**Kick-off: indoor delivery robot with a waste-recognition compartment**

Schools, laboratories and offices want to collect sorted waste without sending people round with bins. We will offer a self-driving robot that brings a closed compartment to the user. The user opens a door, puts an item in, shuts it and starts a camera recognition on a touch monitor. The robot does no sorting.

We plan 2,000 robots a year, sold from our catalogue at a middle price. The compartment is made in far smaller lots, because customers change its layout. It must come off as a unit, since the same vehicle will also be sold with open trays.

Targets:

- Payload 3 kg. Items up to 300 x 300 x 220 mm must pass the door, with the opening between 0.55 and 1.05 m above the floor.
- At most 550 mm wide, 600 mm long with the door shut and 1,450 mm high. It must turn round in a 700 mm passage.
- At most 50 kg, for a two-person lift.
- 1 m/s on the level, access ramps of 1 in 12, door thresholds of 8 mm.
- 10 hours on one charge; charged overnight by cable.
- A stop button within reach of a standing person. It must halt the robot within 0.5 m on a dry, level floor, even if the computer has failed.
- No driving off with the door open or the charging lead plugged in.

It works indoors among people, is wiped daily, and will have drinks spilt on it. Sites carry ceiling markers for navigation, so it needs a clear view upward. The user's display is our stock touch monitor, 318 x 188 mm, with VESA 75 mounts.

We assemble in-house and have a machine shop, a paint line and a prototype room. Our usual subcontractors cover plastics, castings, forgings, sheet metal, extrusions, rubber, springs, printed parts, timber and electronics.

---

**What the targets mean in newtons**

I assume 47 kg empty and 50 kg laden, or 490 N. A 1 in 12 ramp takes 41 N, rolling resistance at 2% takes 10 N, and 0.5 m/s² takes 25 N. That is about 76 N at the floor. The compartment with monitor, computer and payload weighs about 12.6 kg and sits high, so battery and drives go low.

**Four choices that set the layout**

| Question | Chosen | Alternative | Why it loses |
|---|---|---|---|
| Where it turns | Drive axle at mid-length, four castors | Drive axle 150 mm further back | The tray's corners sweep 868 mm; from the middle they sweep 611 mm |
| Drive | Direct-drive hub motors | Gearmotors inboard of the wheels | Only about 20 mm is free between battery bay and suspension link |
| Carrying the load | An arch, one upright on each side | One mast behind the compartment | 124 N acts 233 mm from a 60 mm deep mast (29 N·m), but 60 mm from the uprights (7.4 N·m) |
| Compartment | Slotted profile with flat sheets | Moulded shell | A large tool for small lots, and a new one for each layout |

The arch is 426 mm wide inside. It takes a 424 mm tray and a compartment 406 mm wide over its walls. The monitor leans back 27° on the roof and its top edge reaches 1,117 mm. The head starts at 1,124 mm, which fixes the height of the arch.

**Wheels that keep their grip**

The tyres are 165 mm in diameter, so the ramp asks 76 N x 0.0825 m / 2 = 3.1 N·m of each wheel. The motors give 4.5 N·m rated and 11 N·m peak. At 140 rpm the robot runs at 1.21 m/s.

With six rigid wheels, a dip could lift the drive wheels clear. Each motor therefore hangs on a sprung link, pivoted 88 mm ahead of its axle. The 3.6 N/mm spring is compressed from 104 to 80 mm and gives 86 N. With the wheel's own weight the tyre carries about 120 N. The castors are rigid and keep about half of the weight, which holds the scanner level. The link swings ±6.7°, or ±10 mm at the axle.

Reversing unloads the tyres, because the pivot is 56 mm above the floor. At a friction of 0.6 each tyre then keeps 87 N and the pair can push 104 N, still above the ramp's 76 N.

If the castors hang free over a crest, each tyre carries 245 N, 40 mm outside the link. That is 9.8 N·m, or about 40 MPa in the axle's flatted and bored section. C45 steel yields at about 300 MPa, which leaves room even for a threefold notch effect where the flats end.

**A low box for a chassis**

A 5 mm bottom plate and a 4 mm deck stand 153 mm apart on four posts. Sheets of 1.5 mm close the four sides against racking. The castors bolt to two 6 mm steel bridges and turn in round wells in the plate. Each upright is held at two heights, by screws through the plate and by a deck lug 183 mm higher.

**Seeing, stopping and power**

The scanner looks through a slot round the front of the base, and a depth camera above it looks 25° upward for table edges. The marker camera looks up through the top of the arch, beside the stop button.

The stop needs no computer. One contact drops the supply relay. The other blocks both motor drives and shorts the motor windings. The charging plug's third pole takes the supply from both contacts, so the robot cannot drive on its lead. A reed switch reports the door to the controller.

The battery holds 25.9 V x 35 Ah = 907 Wh. The robot draws 65 W, or 650 Wh in 10 hours. A 25 Ah pack holds 648 Wh when new, and at 80% capacity the 10 hours take 650 Wh / 0.8 / 25.9 V = 31.4 Ah. The 35 Ah come from 49 cells of 5 Ah, 21 mm across and 70 mm long, seven in series and seven in parallel. In seven staggered rows they take about 169 x 140 mm of the 200 x 150 mm case, and the protection board stands at the end. The cells weigh 49 x 70 g = 3.4 kg; with 1.2 kg for case, board and straps the pack weighs about 4.6 kg. A 6 A charger fills it in about seven hours.

**Pieces and how they are made**

At 2,000 a year, moulds pay for the vehicle's covers. Apart from a small moulded camera holder and the bent monitor stand, the compartment uses stock profile and flat-cut sheet.

| Pieces | Material | Process | What it asks of the shape |
|---|---|---|---|
| Bottom plate, deck, crossbar, tray support | Aluminium 5052-H32 | Laser, brake where bent | One thickness each, open bends |
| Castor bridges | Steel S235 | Laser, tapped, zinc | Flat |
| Bulkheads, side braces, battery bay | Galvanised steel DX51D | Laser, brake where bent | 1.5 mm throughout |
| Round-faced posts | Aluminium 6061-T6 | Hexagon bar, ends turned | Flats for a spanner |
| Links; pivot blocks | S235; 6061-T6 | Laser and milling; milling | Straight slots and bores |
| Axles | Steel C45 | Turned, milled, ground | Seats step down from a collar |
| Hub shells and covers | Aluminium A380 | Die-cast, turned | Stock on bearing seats |
| Base covers, tray, head cap, camera holder | ABS | Injection moulding | Even walls, draft, openings that need no slides |
| Head shells | PC-ABS | Injection moulding | Parted on the arch's mid-plane |
| Upright cores; claddings | Aluminium 6063-T6; ABS | Extruded, sawn | Constant section |
| Compartment frame | Aluminium 6063-T6 | Profile, sawn, tapped | Square ends |
| Compartment walls and floor; door | Acrylic; PC | Laser; milling | Flat; the door is PC because hands bend it |

Stators with their windings, magnet rings, tyres, bearings, castors, battery, sensors, computers, screens, hinges, the magnetic door catch and the door's warning sign are bought.

**Leads and spills**

Leads to the head and the compartment run inside the uprights. Each motor's two cables flex in one loop of about 35 mm radius, eight times the thicker cable's diameter. The tray's holes have collars 6 mm high against a 3 mm rim, and the leads below hang in drip loops. The battery lid lies flush on a foam gasket.

**Building and servicing it**

The bottom plate takes posts, braces, battery bay, suspension and castor bridges. Skirts and deck follow, then the uprights with their claddings. The tray goes in while the uprights' tops are still free, and crossbar and head close the arch. The compartment slides in from the front, and then gets its door.

The motors follow from below, each under a cap with two screws; then come boards, covers and battery. The battery lifts out through the hatch under the lid. The compartment is released by four screws from below and two plugs under the tray, and leaves to the rear, because the door stops on the tray block its way forward.

**Check against the brief**

| Target | Verdict |
|---|---|
| 550 x 600 x 1,450 mm | Met: 500 x 516 x 1,299 mm |
| Turn in 700 mm | Met: 611 mm circle |
| 50 kg | To be weighed: estimated 47 kg, which leaves 3 kg for the brakes and the other changes named below |
| 3 kg payload | Met: under 2 MPa in the floor, which sags about 2.4 mm with 30 N spread across mid-span, and more with the load at a free side. If a 100 mm strip carries it all there, the edge notch sees about 20 MPa; acrylic breaks at about 70 MPa |
| 300 x 300 x 220 mm item | Met: 259 mm high under the catch, 348 mm wide between the leads inside |
| Opening at 0.55 to 1.05 m | Met: 0.64 to 0.92 m |
| 1 m/s | Met: 1.21 m/s |
| Ramp of 1 in 12 | Driving: met, 3.1 of 4.5 N·m. Standing: missed, because no brake holds the robot there |
| 8 mm threshold | Forwards: to be tested, with 10 mm of wheel travel; the front castors need about 109 N to climb, and the tyres can push 233 N at a friction of 0.6. Backwards: missed from a standstill, with 104 N against about 138 N, so stiffer springs or larger castors are needed |
| 10 hours | Met: 907 Wh x 0.8 / 65 W = 11.2 h at 80% capacity. With the brakes below it stays met only if both together draw no more than 7.5 W on average |
| Overnight charge | Met: about 7 h |
| Stop within 0.5 m | To be tested: estimated 0.43 m |
| Stop button in reach | Met: on top of the arch, at 1.3 m |
| No driving on the lead or with the door open | Lead: met, by wiring. Door: to be tested, because it depends on the controller's software |
| Removable compartment | Met: four screws and two plugs, out to the rear. For open trays the lower one stays; the claddings have holes for an upper one, which isn't drawn yet |
| Spilt drinks | To be tested: collars, drip loops and lid gasket |
| Daily wiping | Not shown: alcohol can craze acrylic, so the buyer must name the cleaners, to be tried on screwed sheets |
| View of ceiling markers; VESA 75 monitor | Met: nothing on the robot stands above the camera's window; the stand's holes are 75 mm apart |
| Middle price | Not costed: parts, moulds and assembly have to be priced |

Weak spots, all open except the slow way to the drive boards, which I accept:

- There is no holding brake. After a stop on a 5° slope the robot creeps at an estimated 0.25 m/s, so it must be parked on the level. On a ramp it could run into someone: each drive wheel needs a spring-applied brake with a hand release, closed by the stop button and by loss of power, and room for it must be found. Laden on a 1 in 12 ramp each must hold at least 41 N x 0.0825 m / 2 = 1.7 N·m. Its place at the hub, its torque with a margin, and a supply that keeps both open on 7.5 W have to be worked out.
- A freshly mopped floor lengthens the stop, perhaps beyond 0.5 m. A lower speed for wet floors has to be worked out.
- The drive boards lie under the rear hood, which comes off only after both white side panels.
- The open door rests on stops about 21 mm from its hinge line, so it is not made to be leaned on. Whoever props a hand on it could fall, so a printed sign of 200 x 60 mm on its inside warns against leaning on it. That doesn't prevent a fall: the door needs stays to the frame, and the robot's tipping under a hand has to be calculated.

The brakes, the door's stays and the stiffer springs or larger castors are not yet in the model that follows. I hold back its release until they are.

design.py (build123d, millimetres) builds the pieces and their assembly, and ends with product, the parts list, where each made piece names the folder of its shop programs. Its other words: bodies: what moves as one, the first standing still; joins: how the copies of a body hold; joints: a tree, each at 0 in the pose drawn; stops: copies that meet at the end of a range; rolls: how it runs on the floor; springs: their two ends; cables: drawn only; order: each copy with the way it comes from, and how far; show: about six seconds of the product at work; along: threaded on before the wire is fixed; carries: the load of its use; yearly: how many are made in a year; spec: the ratings, loads, sizes and flows of such a product; drives: what moves each axis; tools: tool points with their payload. Part 1 of 5:

FILE: design.py
"""Tray delivery robot with a waste-recognition box. x runs across, -y forward, z up from the floor between the drive wheels."""
import functools
import math

from build123d import *


# ---- Covers
WALL = 3  # moulded ABS
DRAFT = 1
SHUT_OFF = 3  # lean of the edges at which the halves of a mould shut on each other
INSIDE_R, ROOT_R = WALL / 2, 1  # between two walls, and at the root of a boss
SEAM = 0.4  # gap between covers
HALF_WIDTH = 245  # over the white sides
BOW_R = 750  # front and back of the base, seen from above
SKIRT_ROWS = [(30, 241, 256, 95), (55, 240.4, 255, 95), (80, 239.8, 251.5, 95), (97, 239.4, 246, 94), (108, 239, 240, 92)]  # height, half width, nose, corner radius
HOOD_ROWS = [(109, 239, 237, 90), (150, 238, 230.5, 80), (200, 236, 219, 68), (235, 230, 208, 60), (258, 218, 197, 54), (270, 204, 186, 48)]  # the hoods hang from the deck, 1 clear of the skirts
SKIRT_BOTTOM, SKIRT_TOP, BASE_TOP = SKIRT_ROWS[0][0], SKIRT_ROWS[-1][0], HOOD_ROWS[-1][0]
SKIRT_END = 113  # each skirt ends behind the white sides
SKIRT_NOTCH_W, SKIRT_NOTCH_Y = 90, 231  # for the scanner and the service panel
BUMPER_WAY_X, BUMPER_WAY_W, BUMPER_WAY_TOP = 35, 6, 41.5  # for the bumper's lead
SKIRT_SCREWS = [(x, y) for x in (-105, 105) for y in (-205, -130)]
SCAN_SLOT_TOP, SCAN_SLOT_Y = 140, -176
DEPTH_WINDOW_W, DEPTH_WINDOW_TOP = 96, 200
SERVICE_WINDOW_W, SERVICE_WINDOW_TOP = 76, 158
HOOD_SLOT_X, HOOD_SLOT_W = 215, 88  # for the uprights
LID_PLAN, LID_T, LID_RECESS = (191, 173, 36), 3, 6
GASKET_IN, GASKET_W, GASKET_T = 7, 9, 4  # under the lid, which lies flush with the rim and squeezes it by 1
HATCH_W, HATCH_L, HATCH_R, HATCH_LIP = 240, 204, 20, 2  # it ends short of the boards
LID_POST_X, LID_POST_Y, LIMITER_D, LIMITER_HOLE = 168, 120, 10, 9.9
NOTCH_X, NOTCH_Y, NOTCH_W, NOTCH_DEPTH = 70, 165, 30, 10  # two in the rear rim: fingers lift the lid there, and spills run off
SIDE_BOTTOM, SIDE_END_X = 29, 166
SIDE_RIM_FRONT = [(-75, 140), (-150, 88), (-205, 58), (-262, 44)]  # y, z of the white rim below the flare
SIDE_RIM_BACK = [(172, 135), (198, 88), (228, 58), (262, 44)]
SIDE_TAB_Y, SIDE_TAB_W, SIDE_SCREW_X = (-100, 0, 100), 24, 227
FLARE_TOP, FLARE_BOTTOM, FLARE_R = 420, 200, 580
FOOT_SCREW_Y, FOOT_SCREW_Z, FOOT_JOINT_X = 43, 300, 224
FOOT_TOP = FLARE_TOP - 0.6  # the seam under the inner cladding has room for the gate's vestige
FOOT_RIB_Z = (280, 350, 408)
LENS_L, LENS_H, LENS_Z, LENS_PROUD, LENS_WALL, LENS_FLANGE = 140, 11, 190, 5, 1.5, 4
LENS_ROOT_R, LENS_PLAY, LENS_LEAD_IN = 0.8, 0.3, 0.5  # the slot's chamfer clears the round at the lens's flange
BUMPER_H, BUMPER_T = 12, 4

# ---- Arch
ARCH_Y, ARCH_DEPTH = 60, 90
INNER_X, INNER_R = 213, 20  # the black face of an upright, and its rounding
BLACK_X, BLACK_HALF = HALF_WIDTH - WALL - SEAM, ARCH_DEPTH / 2 - 1
CLAD_T = 2.5
SPARE_HOLE_D, SPARE_HOLE_Z = 6, 960  # for the screws of an upper tray, which is taken out
HEAD_SEAM, ARCH_TOP, ARCH_CROWN = 1140, 1277, 7
ARCH_LEAN, ARCH_CORNER_R, ARCH_TOP_R = 5, 80, 1150
OPENING_TOP, OPENING_R, NECK_X, NECK_R, NECK_SLOPE = 1214, 60, 127, 20, 50
HOUSING_BOTTOM, HOUSING_TOP, HOUSING_HALF, HOUSING_SLOPE = 1124, 1265, 98, 13
HOUSING_R_LOW, HOUSING_R_HIGH, HOUSING_EDGE_R, HOUSING_BLEND_R = 34, 16, 5, 8
HOUSING_BACK, HOUSING_BACK_TOP = 52, 1257
SCREEN_Y, SCREEN_Z, SCREEN_TILT = -62, 1191, 9  # middle of the small screen, from the arch's mid-plane
GLASS_INSET, GLASS_T = 9, 1.5
LCD_W, LCD_H, LCD_T, LCD_VIEW_W, LCD_VIEW_H = 164, 98, 5, 152, 85
SHELL_SCREWS = [(x * side, y, z) for side in (-1, 1) for x, y, z in ((184, -26, 1247), (93, -44, 1170))]  # where the shells' bosses meet
FACE_SCREW_X, FACE_SCREW_Z = 93, 1215
CAP_SCREWS = [(x, y) for x in (-168, 168) for y in (-22, 22)]
PAD_Z = ARCH_TOP + ARCH_CROWN + 1  # seats of the puck and the stop button
PUCK_D, PUCK_H, PUCK_WALL, PUCK_SCREW_X = 60, 14, 2, 21.5
PUCK_SLOTS, PUCK_SLOT_TOP, PUCK_SLOT_PITCH, PUCK_SLOT_H = [(-19.5, 8, 2), (0, 24, 3), (19.5, 8, 2)], 9.6, 3.4, 1.6  # middle, width and number of the slots in each column
PUCK_WINDOW_D, PUCK_WINDOW_T, MARKER_HOLE = 32, 1, 28
STOP_X, STOP_COLLAR_D, STOP_SEAT_D, STOP_HOLE, STOP_TRAVEL = -143, 56, 34, 16.2, 4
MOUTH_X, MOUTH_Y, MOUTH_H = INNER_X + WALL, BLACK_HALF - INNER_R, 20  # inside the lower end of each shell's arm
POWER_KEY_D, POWER_KEY_HOLE, POWER_KEY_ANGLE = 16, 12, 10  # under the right shoulder, so far round its curve
SPEAKER_D, SPEAKER_T, SPEAKER_Z, ANTENNA_X = 40, 5.5, 1180, 60
BOSS_D, PILOT_D, WELL_D = 7.4, 2.8, 8  # for tapping screws of 3.5

# ---- Tray
TRAY_W, TRAY_L, TRAY_R, TRAY_Z, TRAY_RIM, TRAY_RIM_W, TRAY_SKIRT = 424, 500, 55, 521, 3, 9, 20
BOX_BOLT_Y, BOX_SLEEVE_D, TRAY_SLEEVE_HOLE = 120, 16, 17
TRAY_COLLAR_H, TRAY_COLLAR_T = 6, 1.8  # round the tray's holes and higher than its rim
TRAY_CABLE_X, TRAY_CABLE_Y = 150, 75
TRAY_GROMMETS = [(-TRAY_CABLE_X, TRAY_CABLE_Y), (TRAY_CABLE_X, TRAY_CABLE_Y)]
BOX_PLUG, BOX_PLUG_Y = (11, 28, 8), 20  # under the tray, where the box is unplugged

# ---- Chassis
PLATE_Z, PLATE_T, PLATE_PLAN = 32, 5, (236, 250, 90)
PLATE_TOP = PLATE_Z + PLATE_T
WHEEL_SLOT_X0, WHEEL_SLOT_X1, WHEEL_SLOT_L, AXLE_NOTCH_X, AXLE_NOTCH_L = 158, 216, 169, 124, 56  # a motor drops out through them
CASTOR_X, CASTOR_Y, CASTOR_WELL_D = 150, 165, 124
CASTOR_D, CASTOR_W, CASTOR_H, CASTOR_TRAIL, CASTOR_PLATE, CASTOR_HOLES, CASTOR_T = 65, 22, 88, 24, 60, 48, 2
BRIDGE_T, BRIDGE_W, BRIDGE_L, BRIDGE_WING, BRIDGE_POST_X, BRIDGE_POST_Y = 6, 240, 116, 76, 65, 47
BRIDGE_NOTCH_W, BRIDGE_NOTCH_L = 14, 9  # for the bumper's lead
BRIDGE_TOP = CASTOR_H + BRIDGE_T
POST_FLATS, POST_FACE_D, POST_THREAD = 17, 16, 14  # hexagon bar, which a spanner holds
DECK_Z, DECK_T, DECK_FRONT, DECK_BACK, DECK_HALF, DECK_R, DECK_BEND_R = 190, 4, -188, 198, 208, 60, 5
DECK_TOP = DECK_Z + DECK_T
DECK_POST_X, DECK_POST_Y, DECK_POST_W, DECK_POST_T, DECK_POST_L = 199, 97, 25, 12, DECK_Z - PLATE_TOP
BRACE_T, BRACE_X, BRACE_Y, BRACE_TOP = 1.5, 215, DECK_POST_Y + DECK_POST_T / 2, DECK_Z - 3  # four sheets round the deck posts close plate and deck to a box
BULKHEAD_HOLE, SIDE_BRACE_HOLE, BRACE_THREAD = 28, 41, 10  # from each end of a post
BULKHEAD_FOOT_W, BULKHEAD_FOOT_L, BULKHEAD_FOOT_X, BULKHEAD_FOOT_Y = 200, 17, (-90, -30, 30, 90), 95
DECK_LUG_TOP, DECK_LUG_SCREW_Z, DECK_TAB_W, DECK_TAB_L = 230, 220, 80, 32
DECK_GROMMETS, MOTOR_GROMMETS, GROMMET_HOLE, GROMMET_BORE, GROMMET_D = [(0, -125), (0, 125)], [(-118, 28), (118, 28)], 20, 15, 25
GROMMET_ROOM = GROMMET_D + 1  # in what lies over a grommet's panel
MOTOR_BORE_Y = 3  # a motor's grommet has a bore for each of its two cables
LEAD_SLOT_W = 8  # from the battery well to each motor's grommet: the plugs come up the well, and the leads slip in sideways
CABLE_RING, CABLE_RING_X, CABLE_RING_Y = (84, 65, 10), 148, (-50, 72)
SHORT_POST = BASE_TOP - LID_RECESS - WALL - DECK_TOP
BATTERY_W, BATTERY_L, BATTERY_H, BATTERY_SOCKET, BATTERY_STRAP_X = 200, 150, 85, (-60, -45), 34
BAY_T, BAY_R, BAY_PLAY, BAY_LOW, BAY_EAR_W, BAY_EAR_L, BAY_SCREW_Y, BAR_W, BAR_T, PAD_T = 1.5, 1.5, 2, 22, 44, 22, 91, 30, 3, 6
BAY_SIDE_L, BAY_FLARE, BAY_FLARE_ANGLE = 130, 10, 30  # the sides open wider than the deck's well, and lead the battery in
BAY_SCREWS = [(x, y) for x in (-70, 70) for y in (-45, 45)]
BAR_SCREWS, PAD_X = [(0, -BAY_SCREW_Y), (0, BAY_SCREW_Y)], 40
BATTERY_Z = PLATE_TOP + BAY_T + PAD_T
BAY_TOP = BATTERY_Z + BATTERY_H + PAD_T - 2  # the pad under the bar is squeezed by 2
SCANNER_Y, SCANNER_D, SCANNER_H, SCANNER_HOLES = -190, 72, 41, 40
DEPTH_CAMERA, DEPTH_CAMERA_ON_TAB, DEPTH_CAMERA_HOLES = (90, 23, 25), 18, 45
DEPTH_CAMERA_TILT = 25  # upward; with its 80 degrees of view it sees the floor from 0.7 m, a table's edge from 0.27 m and the robot's own height from 0.52 m
PANEL_W, PANEL_T, PANEL_Y, PANEL_TOP, PANEL_FOOT, PANEL_SCREW_X, PANEL_SCREW_Y, PANEL_PORT_Z = 84, 2, 221, 165, 34, 30, 197, 134
SOCKET_X, SOCKET_HOLE = -23, 16.2
SWITCH_X, SWITCH_HOLE, SWITCH_KEYWAY_W, SWITCH_KEYWAY_REACH = 15, 30.5, 4.8, 33  # IEC 60947-5-1, D30
SWITCH_L, SWITCH_BEZEL_T, SWITCH_STEP = 48, 4, 60
BOARD_T, STANDOFF_L, BOARD_MARGIN = 1.6, 12, 5
BOARD_Z = DECK_Z + STANDOFF_L
POWER_BOARD, POWER_BOARD_AT = (130, 76), (-85, -142)
SENSOR_BOARD, SENSOR_BOARD_AT = (90, 66), (70, -142)
DRIVE_BOARD, DRIVE_BOARD_AT = (126, 80), (80, 146)
LIGHT_BOARD, LIGHT_BOARD_X = (132, 14), HALF_WIDTH - WALL - LENS_WALL - BOARD_T
POWER_PLUGS = {"battery": (-47, 24), "left drive": (50.5, 26), "right drive": (50.5, 16), "charger": (-52, -6), "main switch": (-42, -28), "charging": (-55, -21), "head": (-6, -29), "box": (10, -29), "sensors": (26, -29),
               "stop": (55, -12), "left stop": (41, -29), "right stop": (56, -23)}
DRIVE_PLUGS = {"supply": (-46.5, 33), "motor": (8, 33), "feedback": (-30, -34), "bus": (14, -34), "stop": (34, -34), "brake": (46, 34)}
SENSOR_PLUGS = {"supply": (-38, -14), "bumper": (-26, 27), "door": (-16, 27), "charging": (-37, 13), "left light": (-6, 27), "right light": (4, 27), "left drive": (16, 27), "right drive": (28, 27), "head": (38, 12)}
HALL_PLUG_X, LIGHT_LEAD_X = 35, 39
UNIT_THREAD = 6  # depth of the tapped holes in bought units

# ---- Drive wheels and suspension
TRACK, TYRE_D, TYRE_W = 380, 165, 44
AXLE_Z = TYRE_D / 2
RIM_D, RIM_HALF, RIM_BORE, HUB_WALL = 134, 22.5, 122, 3.5
HUB_BOSS_D, BEARING_BORE, BEARING_OD, BEARING_W, BEARING_RELIEF_D = 44, 15, 35, 11, 29  # bearing 6202
OUTER_BEARING_Z, INNER_BEARING_Z = 7, -24
COVER_T, COVER_SPIGOT, COVER_NOSE_D, COVER_NOSE_Z, COVER_PCD = 3.5, 3, 33, -33, 128
COVER_SPIGOT_D, COVER_SHOULDER_Z, COVER_HOLE, COVER_THREAD, COVER_CHAMFER = RIM_BORE - 0.04, INNER_BEARING_Z - 0.2, 3.2, 8, 0.3
SEAL_OD, SEAL_W = 26, 7
MAGNET_BORE, MAGNET_T, MAGNET_HALF, POLES = 110, 3, 14, 30
STATOR_D, STATOR_HALF, TEETH, YOKE_BORE, YOKE_D, TOOTH_W, COIL_T = 109, 12.5, 27, 66, 80, 4.4, 2.3
AXLE_END, AXLE_COLLAR_D, AXLE_SEAT_Z, AXLE_BORE, AXLE_FLATS, AXLE_EXIT_D = -62, 22, -5, 8, 12, 5
AXLE_SEAT_D, SEAT_CHAMFER, STATOR_HUB_D = 20, 0.3, 32  # the stator's seat and the collar's face are the bearings' shoulders; a 6202 asks 19.2
MOUTH_BUSH_D, MOUTH_BUSH_L, MOUTH_FLANGE_D, MOUTH_FLANGE_T = 9, 6, 12, 2  # where the cables leave the axle
PHASE_CABLE_D, FEEDBACK_CABLE_D, LOOP_R = 4.4, 3, 35  # where they flex, they have a radius of 7.5 diameters and more
KEY_W, KEY_L, KEY_DEPTH = 6, 10, 3.5  # DIN 6885 A
HALL_R0, HALL_R1, HALL_ARC, HALL_Z, HALL_POST_R, HALL_POST_ANGLE = 30, 57, 70, -18, 36.5, 22
ENCODER_Z, ENCODER_BORE, ENCODER_D, ENCODER_W, READER_R = -17, 42, 50, 4, 29
ENCODER_SEAT_D = ENCODER_BORE - 0.08  # room for the adhesive, and for the aluminium to grow in the ferrite
LINK_X, LINK_T, PIVOT_Y, PIVOT_Z, PIVOT_BOSS_R = 140, 20, -88, 56, 9
LINK_TOP, LINK_SADDLE, TAIL_Y, TAIL_END, TAIL_BOTTOM, TAIL_TOP = 104, 28, 46, 64, 74, 86
CLAMP_Y, CLAMP_W, CLAMP_WALL, CLAMP_SCREW_DROP, CLAMP_THREAD = -50, 10, 1.5, 10, 8  # the motor's cables are clamped to the link, level with the axle
LINK_SWING = 6.7
CAP_T, CAP_L, CAP_SCREW_Y, CAP_GAP, CAP_THREAD, AXLE_SLOT_W = 12, 40, 13, 1, 10, BEARING_BORE + 0.1  # two M5 at 6 N m bend cap and link with under half of what they yield at
CAP_Z, LINK_UNDER, LINK_ROOF = AXLE_Z - AXLE_FLATS / 2 - CAP_T, AXLE_Z - AXLE_FLATS / 2 + CAP_GAP, AXLE_Z + AXLE_FLATS / 2
SHOULDER_D, SHOULDER_L, BUSH_OD, BUSH_L, BUSH_FLANGE = 8, 40, 10, 7.5, 1  # ISO 7379
BLOCK_W, BLOCK_L, BLOCK_TOP, BLOCK_BASE, BLOCK_CHEEK, BLOCK_SEAT_D = 52, 28, 68, 9, 8, SHOULDER_D + 0.02
FORK_W = LINK_T + 2 * BUSH_FLANGE + 0.8
BLOCK_FACE_X = FORK_W / 2 + BLOCK_CHEEK  # this and the next two: outward from the link's mid-plane
SHOULDER_SEAT_X = BLOCK_FACE_X + 0.3 - SHOULDER_L  # the shoulder seats, and the head stays clear of the cheek
BLOCK_HOLES, BLOCK_THREAD = [(-22, -8), (-22, 8), (4, 0)], 11
BLOCK_PINS, PIN_D, PIN_L, PIN_DEPTH = [(-28, 0), (15, 0)], 4, 16, 12  # they set the wheel's direction; ISO 8752
SPRING_OD, SPRING_WIRE, SPRING_COILS, SPRING_FREE = 35, 3, 7, 104  # 3.6 N/mm: 86 N at mid travel, and 120 N at the tyre with the wheel's own weight; the castors keep about half of the robot's
SEAT_D, SEAT_T, SEAT_SPIGOT_D, SEAT_H, SEAT_LEAD = 36, 3, 28, 10, 2
SPRING_FITTED = DECK_Z - LINK_TOP - 2 * SEAT_T
BUFFER_D, BUFFER_H, BUFFER_STUD = 20, 20, 6

# ---- Upright cores and crossbar
CORE_X, CORE_T, CORE_W, CORE_TOP = 217, 20, 60, 1175
CORE_SLOT_Y, CORE_PORT_X, CORE_THREAD, CORE_CHANNEL, CORE_EAR, CORE_EAR_T = 19, 12, 17, 22, 5, 2
CORE_CABLE_Z, CORE_CABLE_D, CORE_WALL = (246, 446), 16, 2
SLOT_W, SLOT_LIP, SLOT_ROOM_W, SLOT_DEPTH = 6.2, 1.6, 11, 6  # slot 6 of the 20 series
CROSSBAR_T, CROSSBAR_R, CROSSBAR_Z, CROSSBAR_KNEE_X, CROSSBAR_SLOPE = 3, 3, 1232, 215, 62
APRON_W, APRON_NECK_W, APRON_SHOULDER_Z, APRON_BOTTOM = 204, 120, 1204, 1138
HEAD_COMPUTER, HEAD_COMPUTER_Z = (110, 64), 1178
MARKER_HOLES = 28
SUPPORT_T, SUPPORT_R, SUPPORT_HALF, SUPPORT_FRONT, SUPPORT_BACK, SUPPORT_SCREW_Z, SUPPORT_BOTTOM = 3, 3, 205, -208, 170, (466, 488), 457
SUPPORT_NOSE_Y, SUPPORT_NOSE_W, SUPPORT_NOSE_H = -242, 348, 17  # under the door stops
SUPPORT_TOP = TRAY_Z - WALL
SUPPORT_SLEEVE_D, SLEEVE_HOLE, SPACER_T, SPACER_MARGIN = 14, 14.5, 6, 8  # the tray passes the sleeves with the spacers' thickness to spare

# ---- Box
RAIL, RAIL_BORE, RAIL_THREAD = 20, 4.2, 14
BOX_W, BOX_BOTTOM, BOX_TOP = 400, 530, 940
BOX_HALF, RAIL_AT = BOX_W / 2, (BOX_W - RAIL) / 2
RAIL_L, BOX_POST_L = BOX_W - 2 * RAIL, BOX_TOP - BOX_BOTTOM - 2 * RAIL
CUBE_WALL, CUBE_BORE = 2.4, 11
SHEET_T, LINING_T, FLOOR_T, SILL_T, SILL_GRIP, SHEET_PLAY = 3, 0.5, 5, 5, 5.5, 0.8
FLOOR_RAIL_Z, FLOOR_SCREW_SINK, FLOOR_SCREW_SEAT_D = 624, 6.5, 10
FLOOR_Z = FLOOR_RAIL_Z + RAIL / 2
ROOF_Z = BOX_TOP + SHEET_T
WALL_SCREWS = [(y * side, z) for side in (-1, 1) for y, z in ((165, 930), (145, 930), (190, 902), (190, 880), (190, 572), (165, 540), (145, 540))]
ROOF_SCREWS = [(x, y) for x in (-RAIL_AT, RAIL_AT) for y in (-165, -145, 145, 165)]
BACK_SCREWS = [(x, z) for x in (-RAIL_AT, RAIL_AT) for z in (572, 594, 880, 902)]
RIBBON_Y, LEAD_HOLE_AT = -10, (158, 85)
ROOF_GROMMET = (25, 19, 30)  # hole, bore and flange; the monitor's plugs pass the hole
TIE_MOUNT, TIE_MOUNT_Y, TIE_MOUNT_Z = (12, 12, 4), -26, 820
WALL_CLIP, WALL_CLIP_Y, WALL_CLIP_Z = (32, 9.5, 14), 88, (690, 866)
HINGE_X, HINGE_Y, HINGE_Z, HINGE_L, HINGE_PITCH, HINGE_T, HINGE_GRIP, HINGE_SCREW_Z = 142, -208.5, 550, 36, 18, 4, 3, 566
DOOR_W, DOOR_BOTTOM, DOOR_OPEN = 406, 553, 120
WARNING_W, WARNING_H, WARNING_Z = 200, 60, 760  # the sign on the door's inside
DOOR_Y = -BOX_HALF - 1  # inner face of the shut door's sheet
HANDLE_PITCH, HANDLE_Z, HANDLE_STUD, CATCH_Z = 120, 886, 12, 907
STRIKE_D, STRIKE_T, STRIKE_L, STRIKE_SLOT = 16, 2.7, 12, 1.2  # DIN 921, M5
DOOR_STOP_OFF, DOOR_STOP_T, DOOR_STOP_Y0, DOOR_STOP_Y1 = 25, 12, -236, -222  # one stop on each side of each hinge
HOLDER_W, HOLDER_L, HOLDER_H, HOLDER_WALL, HOLDER_Y, HOLDER_NOSE_W, HOLDER_NOSE_L, HOLDER_NOSE_H, HOLDER_SCREW_X, CAMERA_Y = 46, 48, 11, 2, -195.5, 20, 19, 10, 15, -165
HOLDER_FLOOR_R = HOLDER_WALL / 2  # inside
POLE_W, POLE_T, POLE_PITCH = 10, 2, 9
CATCH_W, CATCH_L, CATCH_FRONT_W, CATCH_PLAY, CATCH_CHAMFER = 15.2, 14.2, 11.6, 0.2, 0.8  # it floats in the holder's nose, so that both poles lie on the strike
SHELF_L, SHELF_SCREW_Y = 100, 30
BOX_COMPUTER_X, BOX_COMPUTER_HOLES = -90, (58, 49)
LAMP_X, LAMP_L = 110, 300
MONITOR_W, MONITOR_H, MONITOR_T, MONITOR_LEAN, MONITOR_Y, MONITOR_Z = 318, 188, 10, 27, -87, 950
MONITOR_VIEW_W, MONITOR_VIEW_H, MONITOR_CHIN, MONITOR_PLUG_Z, VESA = 284, 154, 20, (75, 110, 55), 75
MONITOR_VENTS, MONITOR_VENT, MONITOR_VENT_PITCH, MONITOR_VENT_Z = 6, (24, 2), 38, 3  # along its lower edge
STAND_W, STAND_T, STAND_R, STAND_FOOT, STAND_RISE, STAND_SCREWS = 200, 3, 3, 150, 145, [(x, y) for x in (-80, 80) for y in (-45, 65)]
GUARD_W, GUARD_H, GUARD_T, GUARD_Y, GUARD_HOLE_D, GUARD_HOLE_X = 360, 77, 5, 110, 36, 149  # the upright plate behind the monitor
GUARD_TAB_X, GUARD_TAB_W = 70, 30
CONVERTER, CONVERTER_AT, CONVERTER_HOLES = (116, 40, 60), (10, 145), 80

# ---- Fasteners
CLEAR = {2.5: 2.9, 3: 3.4, 4: 4.5, 5: 5.5, 6: 6.6}
CAP_HEAD = {3: (5.5, 2.5), 4: (7, 3), 5: (8.5, 4), 6: (10, 5)}  # ISO 4762: head, key
BUTTON_HEAD = {2.5: (4.7, 1.3, 1.5), 3: (5.7, 1.65, 2), 4: (7.6, 2.2, 2.5), 5: (9.5, 2.75, 3), 6: (10.5, 3.3, 4)}  # ISO 7380: head, height, key
NUT = {4: (7, 3.2, 5), 5: (8, 4.7, 6.2), 6: (10, 5.2, 7)}  # with a nylon insert: flats, height of the hexagon, whole height
WASHER_T = 1  # ISO 7089 M5
STANDOFF_HOLE, CLINCH_HOLE = 4.2, 5.4
PITCH = {2.5: 0.45, 3: 0.5, 4: 0.7, 5: 0.8, 6: 1}
HUB_FIT, STATOR_FIT = 0.02, 0.03  # interference of the bearings in the hub, and of the stator
JOURNAL_D = BEARING_BORE - 0.01  # g6: the standing inner rings slide on

UP = (Align.CENTER, Align.CENTER, Align.MIN)
DOWN = (Align.CENTER, Align.CENTER, Align.MAX)
SIDES = (-1, 1)
FAR = 700  # reach of a cut that goes right through


def tan(degrees):
    return math.tan(math.radians(degrees))


def sin(degrees):
    return math.sin(math.radians(degrees))


def cos(degrees):
    return math.cos(math.radians(degrees))


def level(z):
    return Plane.XY.offset(z)


def across(y):
    """Drawn in x and z, facing forward."""
    return Plane.XZ.offset(-y)


def along(x):
    """Drawn in y and z, facing right."""
    return Plane.YZ.offset(x)


def outline(*corners):
    """A closed outline through (u, v) or (u, v, corner radius)."""
    with BuildSketch() as shape:
        with BuildLine():
            Polyline(*[c[:2] for c in corners], close=True)
        make_face()
        for u, v, radius in (c for c in corners if len(c) > 2 and c[2]):
            fillet(shape.vertices().sort_by_distance((u, v, 0))[0], radius)
    face = shape.sketch.face()
    return face if face.normal_at().Z > 0 else -face


def both_sides(*corners):
    """The corners of a right half, and their mirror images."""
    return [*corners, *[(-c[0], *c[1:]) for c in reversed(corners)]]


def turned(*corners):
    """A body of revolution about z through (radius, z) or (radius, z, corner radius)."""
    with BuildPart() as body:
        revolve(Plane.XZ * outline(*corners), Axis.Z)
    return body.part


def tapered(d, length, draft=0.5):
    """A boss or core pin along z, d across at its free end on z = 0 and thicker toward its root."""
    with BuildPart() as pin:
        Cone(d / 2, d / 2 + length * tan(draft), length, align=UP)
    return pin.part


def rooted(d, length, draft, radius):
    """A boss like it, with a round at its root, where it meets a wall on z = length."""
    root = d / 2 + length * tan(draft)
    return turned((0, 0), (d / 2, 0), (root, length, radius), (root + radius + 0.2, length), (root + radius + 0.2, length + 0.5), (0, length + 0.5))


def pilot(d, depth):
    """A cored hole along z, d across at its mouth on z = 0."""
    with BuildPart() as pin:
        Cone(d / 2, d / 2 - depth * tan(0.5), depth, align=UP)
    return pin.part


def facing(origin, axis, x_dir=None):
    return Plane(origin, x_dir=x_dir, z_dir=axis).location


# ---- Skin of the base


def plan(half, nose, corner):
    """The base seen from above: straight sides, bowed ends, round corners."""
    x = half - corner
    lean = math.degrees(math.asin(x / (BOW_R - corner)))
    y = nose - BOW_R + (BOW_R - corner) * cos(lean)
    bow = (x + corner * sin(lean), y + corner * cos(lean))
    with BuildSketch() as shape:
        with BuildLine():
            for s in SIDES:
                Line((s * half, -s * y), (s * half, s * y))
                RadiusArc((s * half, s * y), (s * bow[0], s * bow[1]), -corner)
                ThreePointArc((s * bow[0], s * bow[1]), (0, s * nose), (-s * bow[0], s * bow[1]))
                RadiusArc((-s * bow[0], s * bow[1]), (-s * half, s * y), -corner)
        make_face()
    return shape.sketch.face()


def inset_rows(rows, inset):
    """The rows of a body that lies inset inside another, measured square to its skin."""
    out = []
    for k, (z, half, nose, corner) in enumerate(rows):
        low, high = rows[max(k - 1, 0)], rows[min(k + 1, len(rows) - 1)]
        drop = inset * (k / (len(rows) - 1)) ** 4
        leans = [math.atan2(low[i] - high[i], high[0] - low[0]) for i in (1, 2)]
        dx, dy = [(inset - drop * math.sin(a)) / math.cos(a) for a in leans]
        out.append((z - drop - (k == 0) * (inset > 0), half - dx, nose - dy, corner - inset))
    return out


@functools.cache
def skirt_body(inset=0):
    with BuildPart() as body:
        loft([level(z) * plan(*size) for z, *size in inset_rows(SKIRT_ROWS, inset)])
    return body.part


@functools.cache
def hood_body(inset=0):
    recess = [size + 0.5 + inset for size in LID_PLAN]
    with BuildPart() as body:
        loft([level(z) * plan(*size) for z, *size in inset_rows(HOOD_ROWS, inset)])
        if inset >= 0:
            loft([level(BASE_TOP - LID_RECESS - inset) * plan(*recess), level(BASE_TOP + 1) * plan(*[size + 1.5 for size in recess])], mode=Mode.SUBTRACT)
            with BuildSketch(level(BASE_TOP - NOTCH_DEPTH - inset)):
                with Locations(*[(s * NOTCH_X, NOTCH_Y + NOTCH_W) for s in SIDES]):
                    RectangleRounded(NOTCH_W + 2 * inset, 2 * (NOTCH_W + inset), 5 + inset)
            extrude(amount=NOTCH_DEPTH + inset + 1, taper=-3, mode=Mode.SUBTRACT)
    return body.part


def arch_way(width, top, bottom, corner=8):
    """A window that is open at its lower end, with draft."""
    return outline(*both_sides((width / 2 + (top - bottom) * tan(SHUT_OFF), bottom), (width / 2, top, corner)))


def skirt_wells():
    with BuildPart() as wells:
        with Locations(*[(x, y, BRIDGE_TOP + WALL) for x, y in SKIRT_SCREWS]):
            add(tapered(10, SKIRT_TOP - BRIDGE_TOP, 2))
        fillet(wells.edges().group_by(Axis.Z)[0], ROOT_R)
    return wells.part


def bumper_way():
    with BuildPart() as way:
        extrude(across(-SKIRT_NOTCH_Y) * Pos(BUMPER_WAY_X, 0) * arch_way(BUMPER_WAY_W, BUMPER_WAY_TOP, SKIRT_BOTTOM - 1, 1), amount=FAR)
    return way.part


def skirt_end():
    return Plane((0, -SKIRT_END, SKIRT_BOTTOM), z_dir=(0, -1, -tan(SHUT_OFF)))


def make_skirt():
    with BuildPart() as room:
        add(skirt_body(WALL))
        fillet(room.faces().sort_by(Axis.Z)[-1].edges(), INSIDE_R)
    with BuildPart() as skirt:
        add(skirt_body())
        add(room.part, mode=Mode.SUBTRACT)
        split(bisect_by=skirt_end())
        with Locations(*[(x, y, BRIDGE_TOP) for x, y in SKIRT_SCREWS]):
            add(rooted(14.4, SKIRT_TOP - WALL - BRIDGE_TOP, 2, ROOT_R))
            Cylinder(CLEAR[4] / 2, WALL, align=UP, mode=Mode.SUBTRACT)
        add(skirt_wells(), mode=Mode.SUBTRACT)
        with BuildSketch(level(SKIRT_TOP - WALL - 0.5)):
            RectangleRounded(SKIRT_NOTCH_W, 2 * SKIRT_NOTCH_Y, 6)
        extrude(amount=2 * WALL, mode=Mode.SUBTRACT)
        add(bumper_way(), mode=Mode.SUBTRACT)
    return skirt.part


def upright_slots():
    """They widen downward, behind the white sides."""
    with BuildPart() as slots:
        with BuildSketch(level(BASE_TOP + 1)):
            with Locations(*[(s * (HOOD_SLOT_X + FAR / 4), ARCH_Y) for s in SIDES]):
                Rectangle(FAR / 2, HOOD_SLOT_W)
        extrude(amount=BASE_TOP - SKIRT_TOP + 5, dir=(0, 0, -1), taper=-SHUT_OFF)
    return slots.part


def sensor_windows():
    """The scanner's slot, and the depth camera's window over it."""
    slot = outline((SCAN_SLOT_Y + 6, SKIRT_TOP - 2), (SCAN_SLOT_Y, SCAN_SLOT_TOP, 12), (-FAR, SCAN_SLOT_TOP), (-FAR, SKIRT_TOP - 2))
    with BuildPart() as windows:
        extrude(along(0) * slot, amount=FAR, both=True)
        extrude(across(SCAN_SLOT_Y) * arch_way(DEPTH_WINDOW_W, DEPTH_WINDOW_TOP, SKIRT_TOP), amount=FAR / 2)
    return windows.part


def service_window():
    with BuildPart() as window:
        extrude(across(FAR) * arch_way(SERVICE_WINDOW_W, SERVICE_WINDOW_TOP, SKIRT_TOP - 2), amount=FAR - DECK_BACK)
    return window.part


def hood_half(way):
    """The part of the hood ahead of (-1) or behind (1) the uprights."""
    floor = BASE_TOP - LID_RECESS - WALL - 1
    with BuildPart() as hood:
        add(hood_body())
        add(hood_body(WALL), mode=Mode.SUBTRACT)
        with BuildSketch(level(BASE_TOP - LID_RECESS)):  # a lip round the hatch
            RectangleRounded(HATCH_W + 2 * HATCH_LIP, HATCH_L + 2 * HATCH_LIP, HATCH_R + HATCH_LIP)
            RectangleRounded(HATCH_W, HATCH_L, HATCH_R, mode=Mode.SUBTRACT)
        extrude(amount=HATCH_LIP, taper=3)
        split(bisect_by=Plane((0, ARCH_Y + way * SEAM / 2, BASE_TOP - LID_RECESS), z_dir=(0, way, tan(DRAFT))))
        add(upright_slots(), mode=Mode.SUBTRACT)
        with BuildSketch(level(floor)):
            RectangleRounded(HATCH_W, HATCH_L, HATCH_R)
            with GridLocations(2 * LID_POST_X, 2 * LID_POST_Y, 2, 2):
                Circle(LIMITER_HOLE / 2)
        extrude(amount=LID_RECESS, mode=Mode.SUBTRACT)
    return hood.part


def make_front_hood():
    with BuildPart() as hood:
        add(hood_half(-1))
        add(sensor_windows(), mode=Mode.SUBTRACT)
    return hood.part


def make_rear_hood():
    with BuildPart() as hood:
        add(hood_half(1))
        add(service_window(), mode=Mode.SUBTRACT)
    return hood.part


def flare(z):
    """Half the depth of the white side at height z."""
    return ARCH_DEPTH / 2 + FLARE_R - math.sqrt(FLARE_R**2 - (FLARE_TOP - z) ** 2)


@functools.cache
def side_body(inset=0):
    grow = HALF_WIDTH - SKIRT_ROWS[0][1] - inset
    with BuildPart() as body:
        extrude(level(-20) * plan(*[size + grow for size in SKIRT_ROWS[0][1:]]), amount=FLARE_TOP + 70)
    return body.part


def lens_outline(grow=0):
    with BuildSketch() as shape:
        SlotOverall(LENS_L + 2 * grow, LENS_H + 2 * grow)
    return shape.sketch.face()


def make_right_side_panel():
    inside, slope = HALF_WIDTH - WALL, (FLARE_TOP - FLARE_BOTTOM) / FLARE_R
    with BuildSketch() as rim:
        with BuildLine():
            for way, points in ((-1, SIDE_RIM_FRONT), (1, SIDE_RIM_BACK)):
                waist = (ARCH_Y + way * flare(FLARE_BOTTOM), FLARE_BOTTOM)
                TangentArc((ARCH_Y + way * ARCH_DEPTH / 2, FLARE_TOP), waist, tangent=(0, -1))
                Spline(waist, *points, tangents=[(way * slope, -math.sqrt(1 - slope**2)), (way, -0.15)])
                Line(points[-1], (points[-1][0], SIDE_BOTTOM))
            Line((ARCH_Y - ARCH_DEPTH / 2, FLARE_TOP), (ARCH_Y + ARCH_DEPTH / 2, FLARE_TOP))
            Line((SIDE_RIM_FRONT[-1][0], SIDE_BOTTOM), (SIDE_RIM_BACK[-1][0], SIDE_BOTTOM))
        make_face()
    with BuildPart() as panel:
        add(side_body())
        add(side_body(WALL), mode=Mode.SUBTRACT)
        extrude(along(SIDE_END_X) * rim.sketch, amount=HALF_WIDTH, dir=(1, 0, 0), mode=Mode.INTERSECT)
        for y in SIDE_TAB_Y:  # forked tabs under the bottom plate
            fork = outline(*[(x, y + v) for v, x in both_sides((SIDE_TAB_W / 2, inside + 1), (SIDE_TAB_W / 2 - 1, SIDE_SCREW_X - 6), (2.5, SIDE_SCREW_X - 6), (2.2, SIDE_SCREW_X + 3))])
            with BuildPart():
                extrude(level(SIDE_BOTTOM) * fork, amount=PLATE_Z - SIDE_BOTTOM)
                split(bisect_by=Plane((inside, 0, SIDE_BOTTOM), z_dir=(tan(0.55), 0, 1)))
                split(bisect_by=Plane((inside, 0, PLATE_Z), z_dir=(tan(0.55), 0, -1)))
        for z in FOOT_RIB_Z:  # ribs that bear on the core
            with BuildSketch(along(inside)):
                with Locations((ARCH_Y, z)):
                    Rectangle(CORE_W, 1.8)
            extrude(amount=inside - CORE_X - CORE_T, dir=(-1, 0, 0), taper=DRAFT)
        with Locations(*[facing((FOOT_JOINT_X, ARCH_Y + s * FOOT_SCREW_Y, FOOT_SCREW_Z), (1, 0, 0)) for s in SIDES]):
            add(tapered(BOSS_D, inside - FOOT_JOINT_X + 0.5))
            add(pilot(PILOT_D, inside - FOOT_JOINT_X), mode=Mode.SUBTRACT)
        extrude(along(inside - 1) * Pos(ARCH_Y, LENS_Z) * lens_outline(LENS_PLAY), amount=2 * WALL, mode=Mode.SUBTRACT)
        chamfer(panel.edges(Select.LAST).group_by(Axis.X)[0], LENS_LEAD_IN)
    return panel.part


def make_left_side_panel():
    with BuildPart() as panel:
        add(make_right_side_panel())
        mirror(about=Plane.YZ, mode=Mode.REPLACE)
    return panel.part


def upright_section(half, inset=0, past=0, draft=DRAFT):
    """The black, rounded inside of the right upright."""
    x, y, lean = INNER_X + inset, half - inset, (BLACK_X - INNER_X) * tan(draft)
    return outline((BLACK_X + past, -y), (BLACK_X + past, y), (x, y - lean, INNER_R - inset), (x, lean - y, INNER_R - inset))


@functools.cache
def foot_body(inset=0):
    low, high = FLARE_BOTTOM - 5, FLARE_TOP
    past, draft = (1, SHUT_OFF) if inset else (0, DRAFT)
    heights = [low + (high - low) * k / 4 for k in range(5)]
    with BuildPart() as body:
        loft([level(z) * upright_section(flare(z) - 1, inset, past, draft) for z in heights])
    return body.part


def foot_wells():
    with BuildPart() as wells:
        with Locations(*[facing((FOOT_JOINT_X - CLAD_T, s * FOOT_SCREW_Y, FOOT_SCREW_Z), (-1, 0, 0)) for s in SIDES]):
            add(tapered(WELL_D, FOOT_JOINT_X - INNER_X, DRAFT))
    return wells.part


def make_upright_foot():
    with BuildPart() as room:
        add(foot_body(CLAD_T))
        with Locations(*[facing((FOOT_JOINT_X, s * FOOT_SCREW_Y, FOOT_SCREW_Z), (-1, 0, 0)) for s in SIDES]):
            add(tapered(WELL_D + 3.6, FOOT_JOINT_X - INNER_X, DRAFT), mode=Mode.SUBTRACT)
        with Locations(*[(INNER_X, 0, z) for z in FOOT_RIB_Z]):
            Box(2 * (CORE_X - INNER_X), 2 * CORE_SLOT_Y, 1.8, mode=Mode.SUBTRACT)
    with BuildPart() as foot:
        add(foot_body())
        add(room.part, mode=Mode.SUBTRACT)
        add(foot_wells(), mode=Mode.SUBTRACT)
        with Locations(*[facing((FOOT_JOINT_X, s * FOOT_SCREW_Y, FOOT_SCREW_Z), (-1, 0, 0)) for s in SIDES]):
            Cylinder(2, CLAD_T, align=UP, mode=Mode.SUBTRACT)
        split(bisect_by=Plane((BLACK_X, 0, FOOT_TOP), z_dir=(tan(0.6), 0, -1)))
        split(bisect_by=Plane((BLACK_X, 0, FLARE_BOTTOM), z_dir=(tan(DRAFT), 0, 1)))
        with Locations((0, -ARCH_Y), (0, ARCH_Y)):  # one foot fits either side
            add(hood_body(-SEAM), mode=Mode.SUBTRACT)
    return foot.part


def lens_body(inset=0):
    with BuildPart() as body:
        extrude(level(-LENS_WALL - (inset > 0)) * lens_outline(-inset), amount=LENS_WALL + (inset > 0) + WALL + LENS_PROUD - inset, taper=2)
        fillet(body.edges().group_by(Axis.Z)[-1], 3 - inset)
    return body.part


def make_light_lens():
    with BuildPart() as lens:
        add(lens_body())
        extrude(lens_outline(LENS_FLANGE), amount=-LENS_WALL)
        fillet(lens.faces().filter_by(Plane.XY).sort_by(Axis.Z)[1].inner_wires()[0].edges(), LENS_ROOT_R)
        add(lens_body(LENS_WALL), mode=Mode.SUBTRACT)
    return lens.part


# ---- Skin of the head, drawn about the arch's mid-plane


def arch_outline(inset, crown=0):
    half, top, low = HALF_WIDTH - inset, ARCH_TOP + crown - inset, HEAD_SEAM - (10 if inset else 0)
    corner_x = half - (top - HEAD_SEAM) * tan(ARCH_LEAN)
    corner = (corner_x, top - ARCH_TOP_R + math.sqrt(ARCH_TOP_R**2 - corner_x**2))
    foot_x = half + (HEAD_SEAM - low) * (half - corner_x) / (corner[1] - HEAD_SEAM)
    with BuildSketch() as shape:
        with BuildLine():
            Polyline((-corner[0], corner[1]), (-foot_x, low), (foot_x, low), corner)
            ThreePointArc(corner, (0, top), (-corner[0], corner[1]))
        make_face()
        fillet(shape.vertices().group_by(Axis.Y)[-1], ARCH_CORNER_R - inset)
    return shape.sketch.face()


@functools.cache
def cap_body(inset=0):
    edge, collar_h = ARCH_DEPTH / 2 + (2 if inset else 0), 22
    with BuildPart() as body:
        loft([across(y) * arch_outline(inset, ARCH_CROWN * (1 - (2 * y / ARCH_DEPTH) ** 2)) for y in (-edge, 0, edge)])
        with Locations((0, 0, PAD_Z - inset)):
            Cone(PUCK_D / 2 + 8 - inset, PUCK_D / 2 - inset, 8, align=DOWN)
        with Locations((STOP_X, 0, PAD_Z - inset)):
            foot_r, seat_r = STOP_COLLAR_D / 2 - inset, STOP_SEAT_D / 2 - inset / 2
            add(turned((0, 0), (seat_r + 3, 0, 10 - inset), (foot_r + 4, -collar_h), (0, -collar_h)))
    return body.part


def make_head_cap():
    crossbar_top = CROSSBAR_Z + CROSSBAR_T
    with BuildPart() as room:
        add(cap_body(WALL))
        with Locations(*[(x, y, crossbar_top) for x, y in CAP_SCREWS]):
            add(tapered(BOSS_D - 0.6, PAD_Z - crossbar_top), mode=Mode.SUBTRACT)
    with BuildPart() as cap:
        add(cap_body())
        add(room.part, mode=Mode.SUBTRACT)
        with Locations(*[(x, y, crossbar_top) for x, y in CAP_SCREWS]):
            add(pilot(PILOT_D, 30), mode=Mode.SUBTRACT)
        for x, d in ((0, MARKER_HOLE), (STOP_X, STOP_HOLE), (-PUCK_SCREW_X, CLEAR[3]), (PUCK_SCREW_X, CLEAR[3])):
            with Locations((x, 0, PAD_Z)):
                Cylinder(d / 2, 4 * WALL, mode=Mode.SUBTRACT)
        roots = cap.edges().filter_by(GeomType.BSPLINE).filter_by(lambda e: e.length < math.pi * (BOSS_D + 1) and abs(e.center().Y) < ARCH_DEPTH / 2 - WALL)
        fillet(roots, ROOT_R)
        for beside in ((0, ARCH_DEPTH / 2, PAD_Z), (STOP_X, ARCH_DEPTH / 2, PAD_Z)):  # both seats flow into the cap
            fillet(cap.edges().filter_by(GeomType.BSPLINE).filter_by(lambda e: e.is_closed).sort_by_distance(beside)[0], INSIDE_R)
        fillet(cap.edges().sort_by_distance((0, PUCK_D / 2 - WALL, PAD_Z - WALL))[0], INSIDE_R)
    return cap.part


def housing_outline(inset=0):
    low, top = HOUSING_BOTTOM + inset, HOUSING_TOP - inset
    half = HOUSING_HALF - inset / cos(HOUSING_SLOPE) + inset * tan(HOUSING_SLOPE)
    corner_x = half + (top - low) * tan(HOUSING_SLOPE)
    corner = (corner_x, top - ARCH_TOP_R + math.sqrt(ARCH_TOP_R**2 - corner_x**2))
    with BuildSketch() as shape:
        with BuildLine():
            Polyline((-corner[0], corner[1]), (-half, low), (half, low), corner)
            Spline(corner, (0, top), (-corner[0], corner[1]))
        make_face()
        fillet(shape.vertices().group_by(Axis.Y)[-1], HOUSING_R_HIGH - inset)
        fillet(shape.vertices().group_by(Axis.Y)[0], HOUSING_R_LOW - inset)
    return shape.sketch.face()


def back_housing_outline(inset=0):
    low, top = HOUSING_BOTTOM + inset, HOUSING_BACK_TOP - inset
    half = HOUSING_HALF - inset / cos(HOUSING_SLOPE) + inset * tan(HOUSING_SLOPE)
    return outline(*both_sides((half, low, HOUSING_R_LOW - inset), (half + (top - low) * tan(HOUSING_SLOPE), top, HOUSING_R_HIGH - inset)))


def screen_plane(depth=0):
    return Plane((0, SCREEN_Y, SCREEN_Z), x_dir=(1, 0, 0), z_dir=(0, -cos(SCREEN_TILT), sin(SCREEN_TILT))).offset(-depth)

@functools.cache
def shell_body(way, inset=0):
    """The black half of the head ahead of (-1) or behind (1) the mid-plane: the band under the cap and the screen housing."""
    low, start, pull = HEAD_SEAM - 30, across(-way * (inset > 0)), (0, way, 0)
    outer_x, neck_x = INNER_X + inset, NECK_X - inset * tan(NECK_SLOPE / 2)
    top = OPENING_TOP + inset
    arms = both_sides((FAR / 2, PAD_Z + 30), (FAR / 2, low), (outer_x + (HEAD_SEAM - low) * tan(ARCH_LEAN), low), (outer_x - (top - HEAD_SEAM) * tan(ARCH_LEAN), top, OPENING_R + inset),
                      (neck_x, top, NECK_R + inset), (neck_x - (top - low) / tan(NECK_SLOPE), low))
    with BuildPart() as band:
        extrude(start * outline(*arms), amount=BLACK_HALF - inset + (inset > 0), dir=pull, taper=DRAFT)
        face = band.faces().sort_by(Axis.Y)[-(way > 0)]
        fillet([e for e in face.edges() if low + 5 < e.center().Z < PAD_Z and abs(e.center().X) < HALF_WIDTH], INNER_R - inset)
        split(bisect_by=Plane((0, 0, HEAD_SEAM - inset / 2), z_dir=(0, -way * tan(0.6), 1)))
        if not inset:
            extrude(across(0) * arch_outline(WALL + 0.2), amount=ARCH_DEPTH, dir=pull, taper=0.6, mode=Mode.INTERSECT)
    with BuildPart() as body:
        add(band.part)
        if way < 0:
            extrude(start * housing_outline(inset), amount=ARCH_DEPTH, dir=pull, taper=DRAFT)
            fillet(body.edges().sort_by_distance((0, inset - BLACK_HALF, HOUSING_TOP - inset - 1))[0], HOUSING_BLEND_R + inset)  # the housing flows into the band
            split(bisect_by=screen_plane(inset and inset + 1), keep=Keep.BOTTOM)
        else:
            extrude(start * back_housing_outline(inset), amount=HOUSING_BACK - inset + (inset > 0), dir=pull, taper=DRAFT)
        fillet(body.faces().filter_by(GeomType.PLANE).sort_by(Axis.Y)[-(way > 0)].edges(), HOUSING_EDGE_R - inset)
    return body.part


SHOULDER_X = INNER_X - (OPENING_TOP - HEAD_SEAM) * tan(ARCH_LEAN) - OPENING_R * tan(45 - ARCH_LEAN / 2)  # where the opening's curve begins
POWER_KEY = facing((SHOULDER_X + OPENING_R * sin(POWER_KEY_ANGLE), 0, OPENING_TOP - OPENING_R * (1 - cos(POWER_KEY_ANGLE))), (-sin(POWER_KEY_ANGLE), 0, -cos(POWER_KEY_ANGLE)), (0, 1, 0))


def glass_outline(play=0):
    return Pos(0, -SCREEN_Z) * housing_outline(GLASS_INSET - play)


def face_pockets():
    with BuildPart() as pockets:
        extrude(screen_plane(GLASS_T) * glass_outline(0.6), amount=2 * WALL, dir=(0, -1, 0))
    return pockets.part


def arm_mouths(way):
    """Inside, the wall at the lower end of each arm is eased toward the mid-plane."""
    x, past = MOUTH_X + MOUTH_Y * tan(DRAFT), MOUTH_Y + 1
    with BuildPart() as mouths:
        for s in SIDES:
            wedge = outline((s * (x - past * tan(SHUT_OFF)), -way), (s * x, way * MOUTH_Y), (s * (x + WALL), -way))
            extrude(level(HEAD_SEAM - 1) * wedge, amount=MOUTH_H, dir=(0, 0, 1))
    return mouths.part


def make_head_front():
    with BuildPart() as room:
        add(shell_body(-1, WALL))
        bosses = [*SHELL_SCREWS, *[(s * FACE_SCREW_X, -CORE_W / 2 - CROSSBAR_R - CROSSBAR_T, FACE_SCREW_Z) for s in SIDES]]
        with Locations(*[facing(boss, (0, -1, 0)) for boss in bosses]):
            add(tapered(BOSS_D, 30), mode=Mode.SUBTRACT)
    with BuildPart() as shell:
        add(shell_body(-1))
        add(room.part, mode=Mode.SUBTRACT)
        add(arm_mouths(-1), mode=Mode.SUBTRACT)
        with Locations(*[facing(boss, (0, -1, 0)) for boss in bosses]):
            add(pilot(PILOT_D, 15), mode=Mode.SUBTRACT)
        add(face_pockets(), mode=Mode.SUBTRACT)
        with Locations(POWER_KEY):
            Cylinder(POWER_KEY_HOLE / 2, 3 * WALL, mode=Mode.SUBTRACT)
        with BuildSketch(screen_plane(WALL + 2)):
            RectangleRounded(LCD_W + 2, LCD_H + 3, 2)
        extrude(amount=3 * WALL, dir=(0, -1, 0), mode=Mode.SUBTRACT)
    return shell.part


def head_wells():
    with BuildPart() as wells:
        for x, y, z in SHELL_SCREWS:
            with Locations(facing((x, y + WALL, z), (0, 1, 0))):
                add(tapered(WELL_D, HOUSING_BACK - y))
    return wells.part


def make_head_back():
    with BuildPart() as room:
        add(shell_body(1, WALL))
        for x, y, z in SHELL_SCREWS:
            with Locations(facing((x, y, z), (0, 1, 0))):
                add(tapered(WELL_D + 3.6, HOUSING_BACK - y + 5), mode=Mode.SUBTRACT)
    with BuildPart() as shell:
        add(shell_body(1))
        add(room.part, mode=Mode.SUBTRACT)
        add(arm_mouths(1), mode=Mode.SUBTRACT)
        for x, y, z in SHELL_SCREWS:
            with Locations(facing((x, y, z), (0, 1, 0))):
                add(tapered(WELL_D + 3.6, 2 - y))
                Cylinder(2, WALL, align=UP, mode=Mode.SUBTRACT)
        add(head_wells(), mode=Mode.SUBTRACT)
        with Locations(POWER_KEY):
            Cylinder(POWER_KEY_HOLE / 2, 3 * WALL, mode=Mode.SUBTRACT)
        with BuildSketch(across(HOUSING_BACK)):  # speaker grille
            with Locations((0, SPEAKER_Z)):
                for radius, count in ((0, 1), (6.5, 6), (13, 12)):
                    with PolarLocations(radius, count):
                        Circle(1.5)
        extrude(amount=WALL, mode=Mode.SUBTRACT)
    return shell.part


def puck_body(inset=0):
    r = PUCK_D / 2 - inset
    return turned((0, -(inset > 0)), (r, -(inset > 0)), (r - 1.2, PUCK_H - inset, 3 - inset), (0, PUCK_H - inset))


def puck_slots(way):
    with BuildPart() as slots:
        with BuildSketch(across(way * PUCK_D / 4)):
            for x, width, rows in PUCK_SLOTS:
                with Locations(*[(x, PUCK_SLOT_TOP - k * PUCK_SLOT_PITCH) for k in range(rows)]):
                    Rectangle(width, PUCK_SLOT_H)
        extrude(amount=PUCK_D, dir=(0, way, 0), taper=-0.6)
    return slots.part


def make_sensor_puck():
    with BuildPart() as puck:
        add(puck_body())
        add(puck_body(PUCK_WALL), mode=Mode.SUBTRACT)
        with Locations((-PUCK_SCREW_X, 0), (PUCK_SCREW_X, 0)):
            add(tapered(5.6, PUCK_H - 1))
            add(pilot(2.3, PUCK_H - PUCK_WALL), mode=Mode.SUBTRACT)
        with Locations((0, 0, PUCK_H)):
            CounterBoreHole(MARKER_HOLE / 2 - 1, PUCK_WINDOW_D / 2 + 0.2, PUCK_WINDOW_T)
        for way in SIDES:
            add(puck_slots(way), mode=Mode.SUBTRACT)
    return puck.part


@functools.cache
def tray_body(inset=0):
    low, top = TRAY_Z - TRAY_SKIRT - (inset > 0), TRAY_Z + TRAY_RIM - inset
    with BuildPart() as body:
        with BuildSketch(level(low)):
            RectangleRounded(TRAY_W - 2 * inset, TRAY_L - 2 * inset, TRAY_R - inset)
        extrude(amount=top - low, taper=2)
        fillet(body.edges().group_by(Axis.Z)[-1], 3.5 - inset)
        with BuildSketch(level(TRAY_Z - inset)):
            RectangleRounded(TRAY_W - 2 * TRAY_RIM_W - 2 + inset, TRAY_L - 2 * TRAY_RIM_W - 2 + inset, TRAY_R - TRAY_RIM_W)
        extrude(amount=TRAY_RIM + 0.5, taper=-30, mode=Mode.SUBTRACT)
    return body.part


def box_holes(bolt, cable):
    """Bolts and cable ways through the tray and its support."""
    with BuildSketch() as holes:
        with GridLocations(2 * RAIL_AT, 2 * BOX_BOLT_Y, 2, 2):
            Circle(bolt / 2)
        with Locations(*TRAY_GROMMETS):
            Circle(cable / 2)
    return holes.sketch


def make_tray():
    with BuildPart() as tray:
        add(tray_body())
        add(tray_body(WALL), mode=Mode.SUBTRACT)
        with BuildSketch(level(TRAY_Z)):  # collars keep spills out of the holes
            add(box_holes(TRAY_SLEEVE_HOLE + 2 * TRAY_COLLAR_T, GROMMET_ROOM + 2 * TRAY_COLLAR_T))
            add(box_holes(TRAY_SLEEVE_HOLE, GROMMET_ROOM), mode=Mode.SUBTRACT)
        extrude(amount=TRAY_COLLAR_H, taper=DRAFT)
        extrude(level(SUPPORT_TOP) * box_holes(TRAY_SLEEVE_HOLE, GROMMET_ROOM), amount=WALL, mode=Mode.SUBTRACT)
    return tray.part


# ---- Chassis


def strip(t, r, *path):
    """The section of a bent sheet: one face runs along path, the other t to its left; r is the inside radius."""
    ways = [(Vector(b) - Vector(a)).normalized() for a, b in zip(path, path[1:])]
    near, far = [], []
    for point, before, after in zip(path, [ways[0], *ways], [*ways, ways[-1]]):
        turn, mitre = before.cross(after).Z, (before + after) * (t / (1 + before.dot(after)))
        radii = (0, 0) if abs(turn) < 1e-9 else (r + t, r) if turn > 0 else (r, r + t)
        near.append((*point, radii[0]))
        far.append((point[0] - mitre.Y, point[1] + mitre.X, radii[1]))
    return outline(*near, *reversed(far))


def blind_thread(d, depth, core=True):
    """A tapped hole from z = 0 along z, with the tap drill's run-out and point."""
    r, end = (d - PITCH[d]) / 2, depth + 3 * PITCH[d]
    return turned((0, 0), (d / 2, 0), (d / 2, depth), *([(r, depth), (r, end), (0, end + r / tan(59))] if core else [(0, depth)]))


def corners(size, centre=(0, 0), margin=BOARD_MARGIN):
    """The four screw holes of a board."""
    return [(centre[0] + u * (size[0] / 2 - margin), centre[1] + v * (size[1] / 2 - margin)) for u in SIDES for v in SIDES]


def four(x, y):
    return [(u * x, v * y) for u in SIDES for v in SIDES]


def cut_holes(*groups):
    """Round holes for a sketch: (diameter, places) for each size."""
    with BuildSketch() as holes:
        for d, places in groups:
            with Locations(*places):
                Circle(d / 2)
    return holes.sketch


BRIDGE_POSTS = [(x, way * CASTOR_Y + y) for way in SIDES for x, y in four(BRIDGE_POST_X, BRIDGE_POST_Y)]
CORE_SCREWS = [(x, ARCH_Y + y) for x, y in four(CORE_X + CORE_PORT_X, CORE_SLOT_Y)]
BLOCK_SCREWS = [(s * (LINK_X + x), PIVOT_Y + y) for s in SIDES for x, y in BLOCK_HOLES]
PIN_HOLES = [(s * (LINK_X + x), PIVOT_Y + y) for s in SIDES for x, y in BLOCK_PINS]
BULKHEAD_FEET = [(x, way * BULKHEAD_FOOT_Y) for way in SIDES for x in BULKHEAD_FOOT_X]
DECK_POST_MIDDLE = BRACE_X - DECK_POST_W / 2
BULKHEAD_Z, SIDE_BRACE_Z = ((PLATE_TOP + off, DECK_Z - off) for off in (BULKHEAD_HOLE, SIDE_BRACE_HOLE))
SIDE_SCREWS = [(s * SIDE_SCREW_X, y) for s in SIDES for y in SIDE_TAB_Y]
TAIL_STOPS = [(s * LINK_X, TAIL_Y) for s in SIDES]
DRIVE_BOARDS_AT = [(s * DRIVE_BOARD_AT[0], DRIVE_BOARD_AT[1]) for s in SIDES]
BOARD_SCREWS = [*corners(POWER_BOARD, POWER_BOARD_AT), *corners(SENSOR_BOARD, SENSOR_BOARD_AT), *[hole for at in DRIVE_BOARDS_AT for hole in corners(DRIVE_BOARD, at)]]
SCANNER_SCREWS = [(x, SCANNER_Y + y) for x, y in four(SCANNER_HOLES / 2, SCANNER_HOLES / 2)]
BRIDGE_CASTOR_HOLES = [(s * CASTOR_X + x, y) for s in SIDES for x, y in four(CASTOR_HOLES / 2, CASTOR_HOLES / 2)]
BRIDGE_COVER_HOLES = [(x, y + CASTOR_Y) for x, y in [*SKIRT_SCREWS, *[(s * PANEL_SCREW_X, -PANEL_SCREW_Y) for s in SIDES]]]
BRIDGE_SCANNER_HOLES = [(x, y + CASTOR_Y) for x, y in SCANNER_SCREWS]
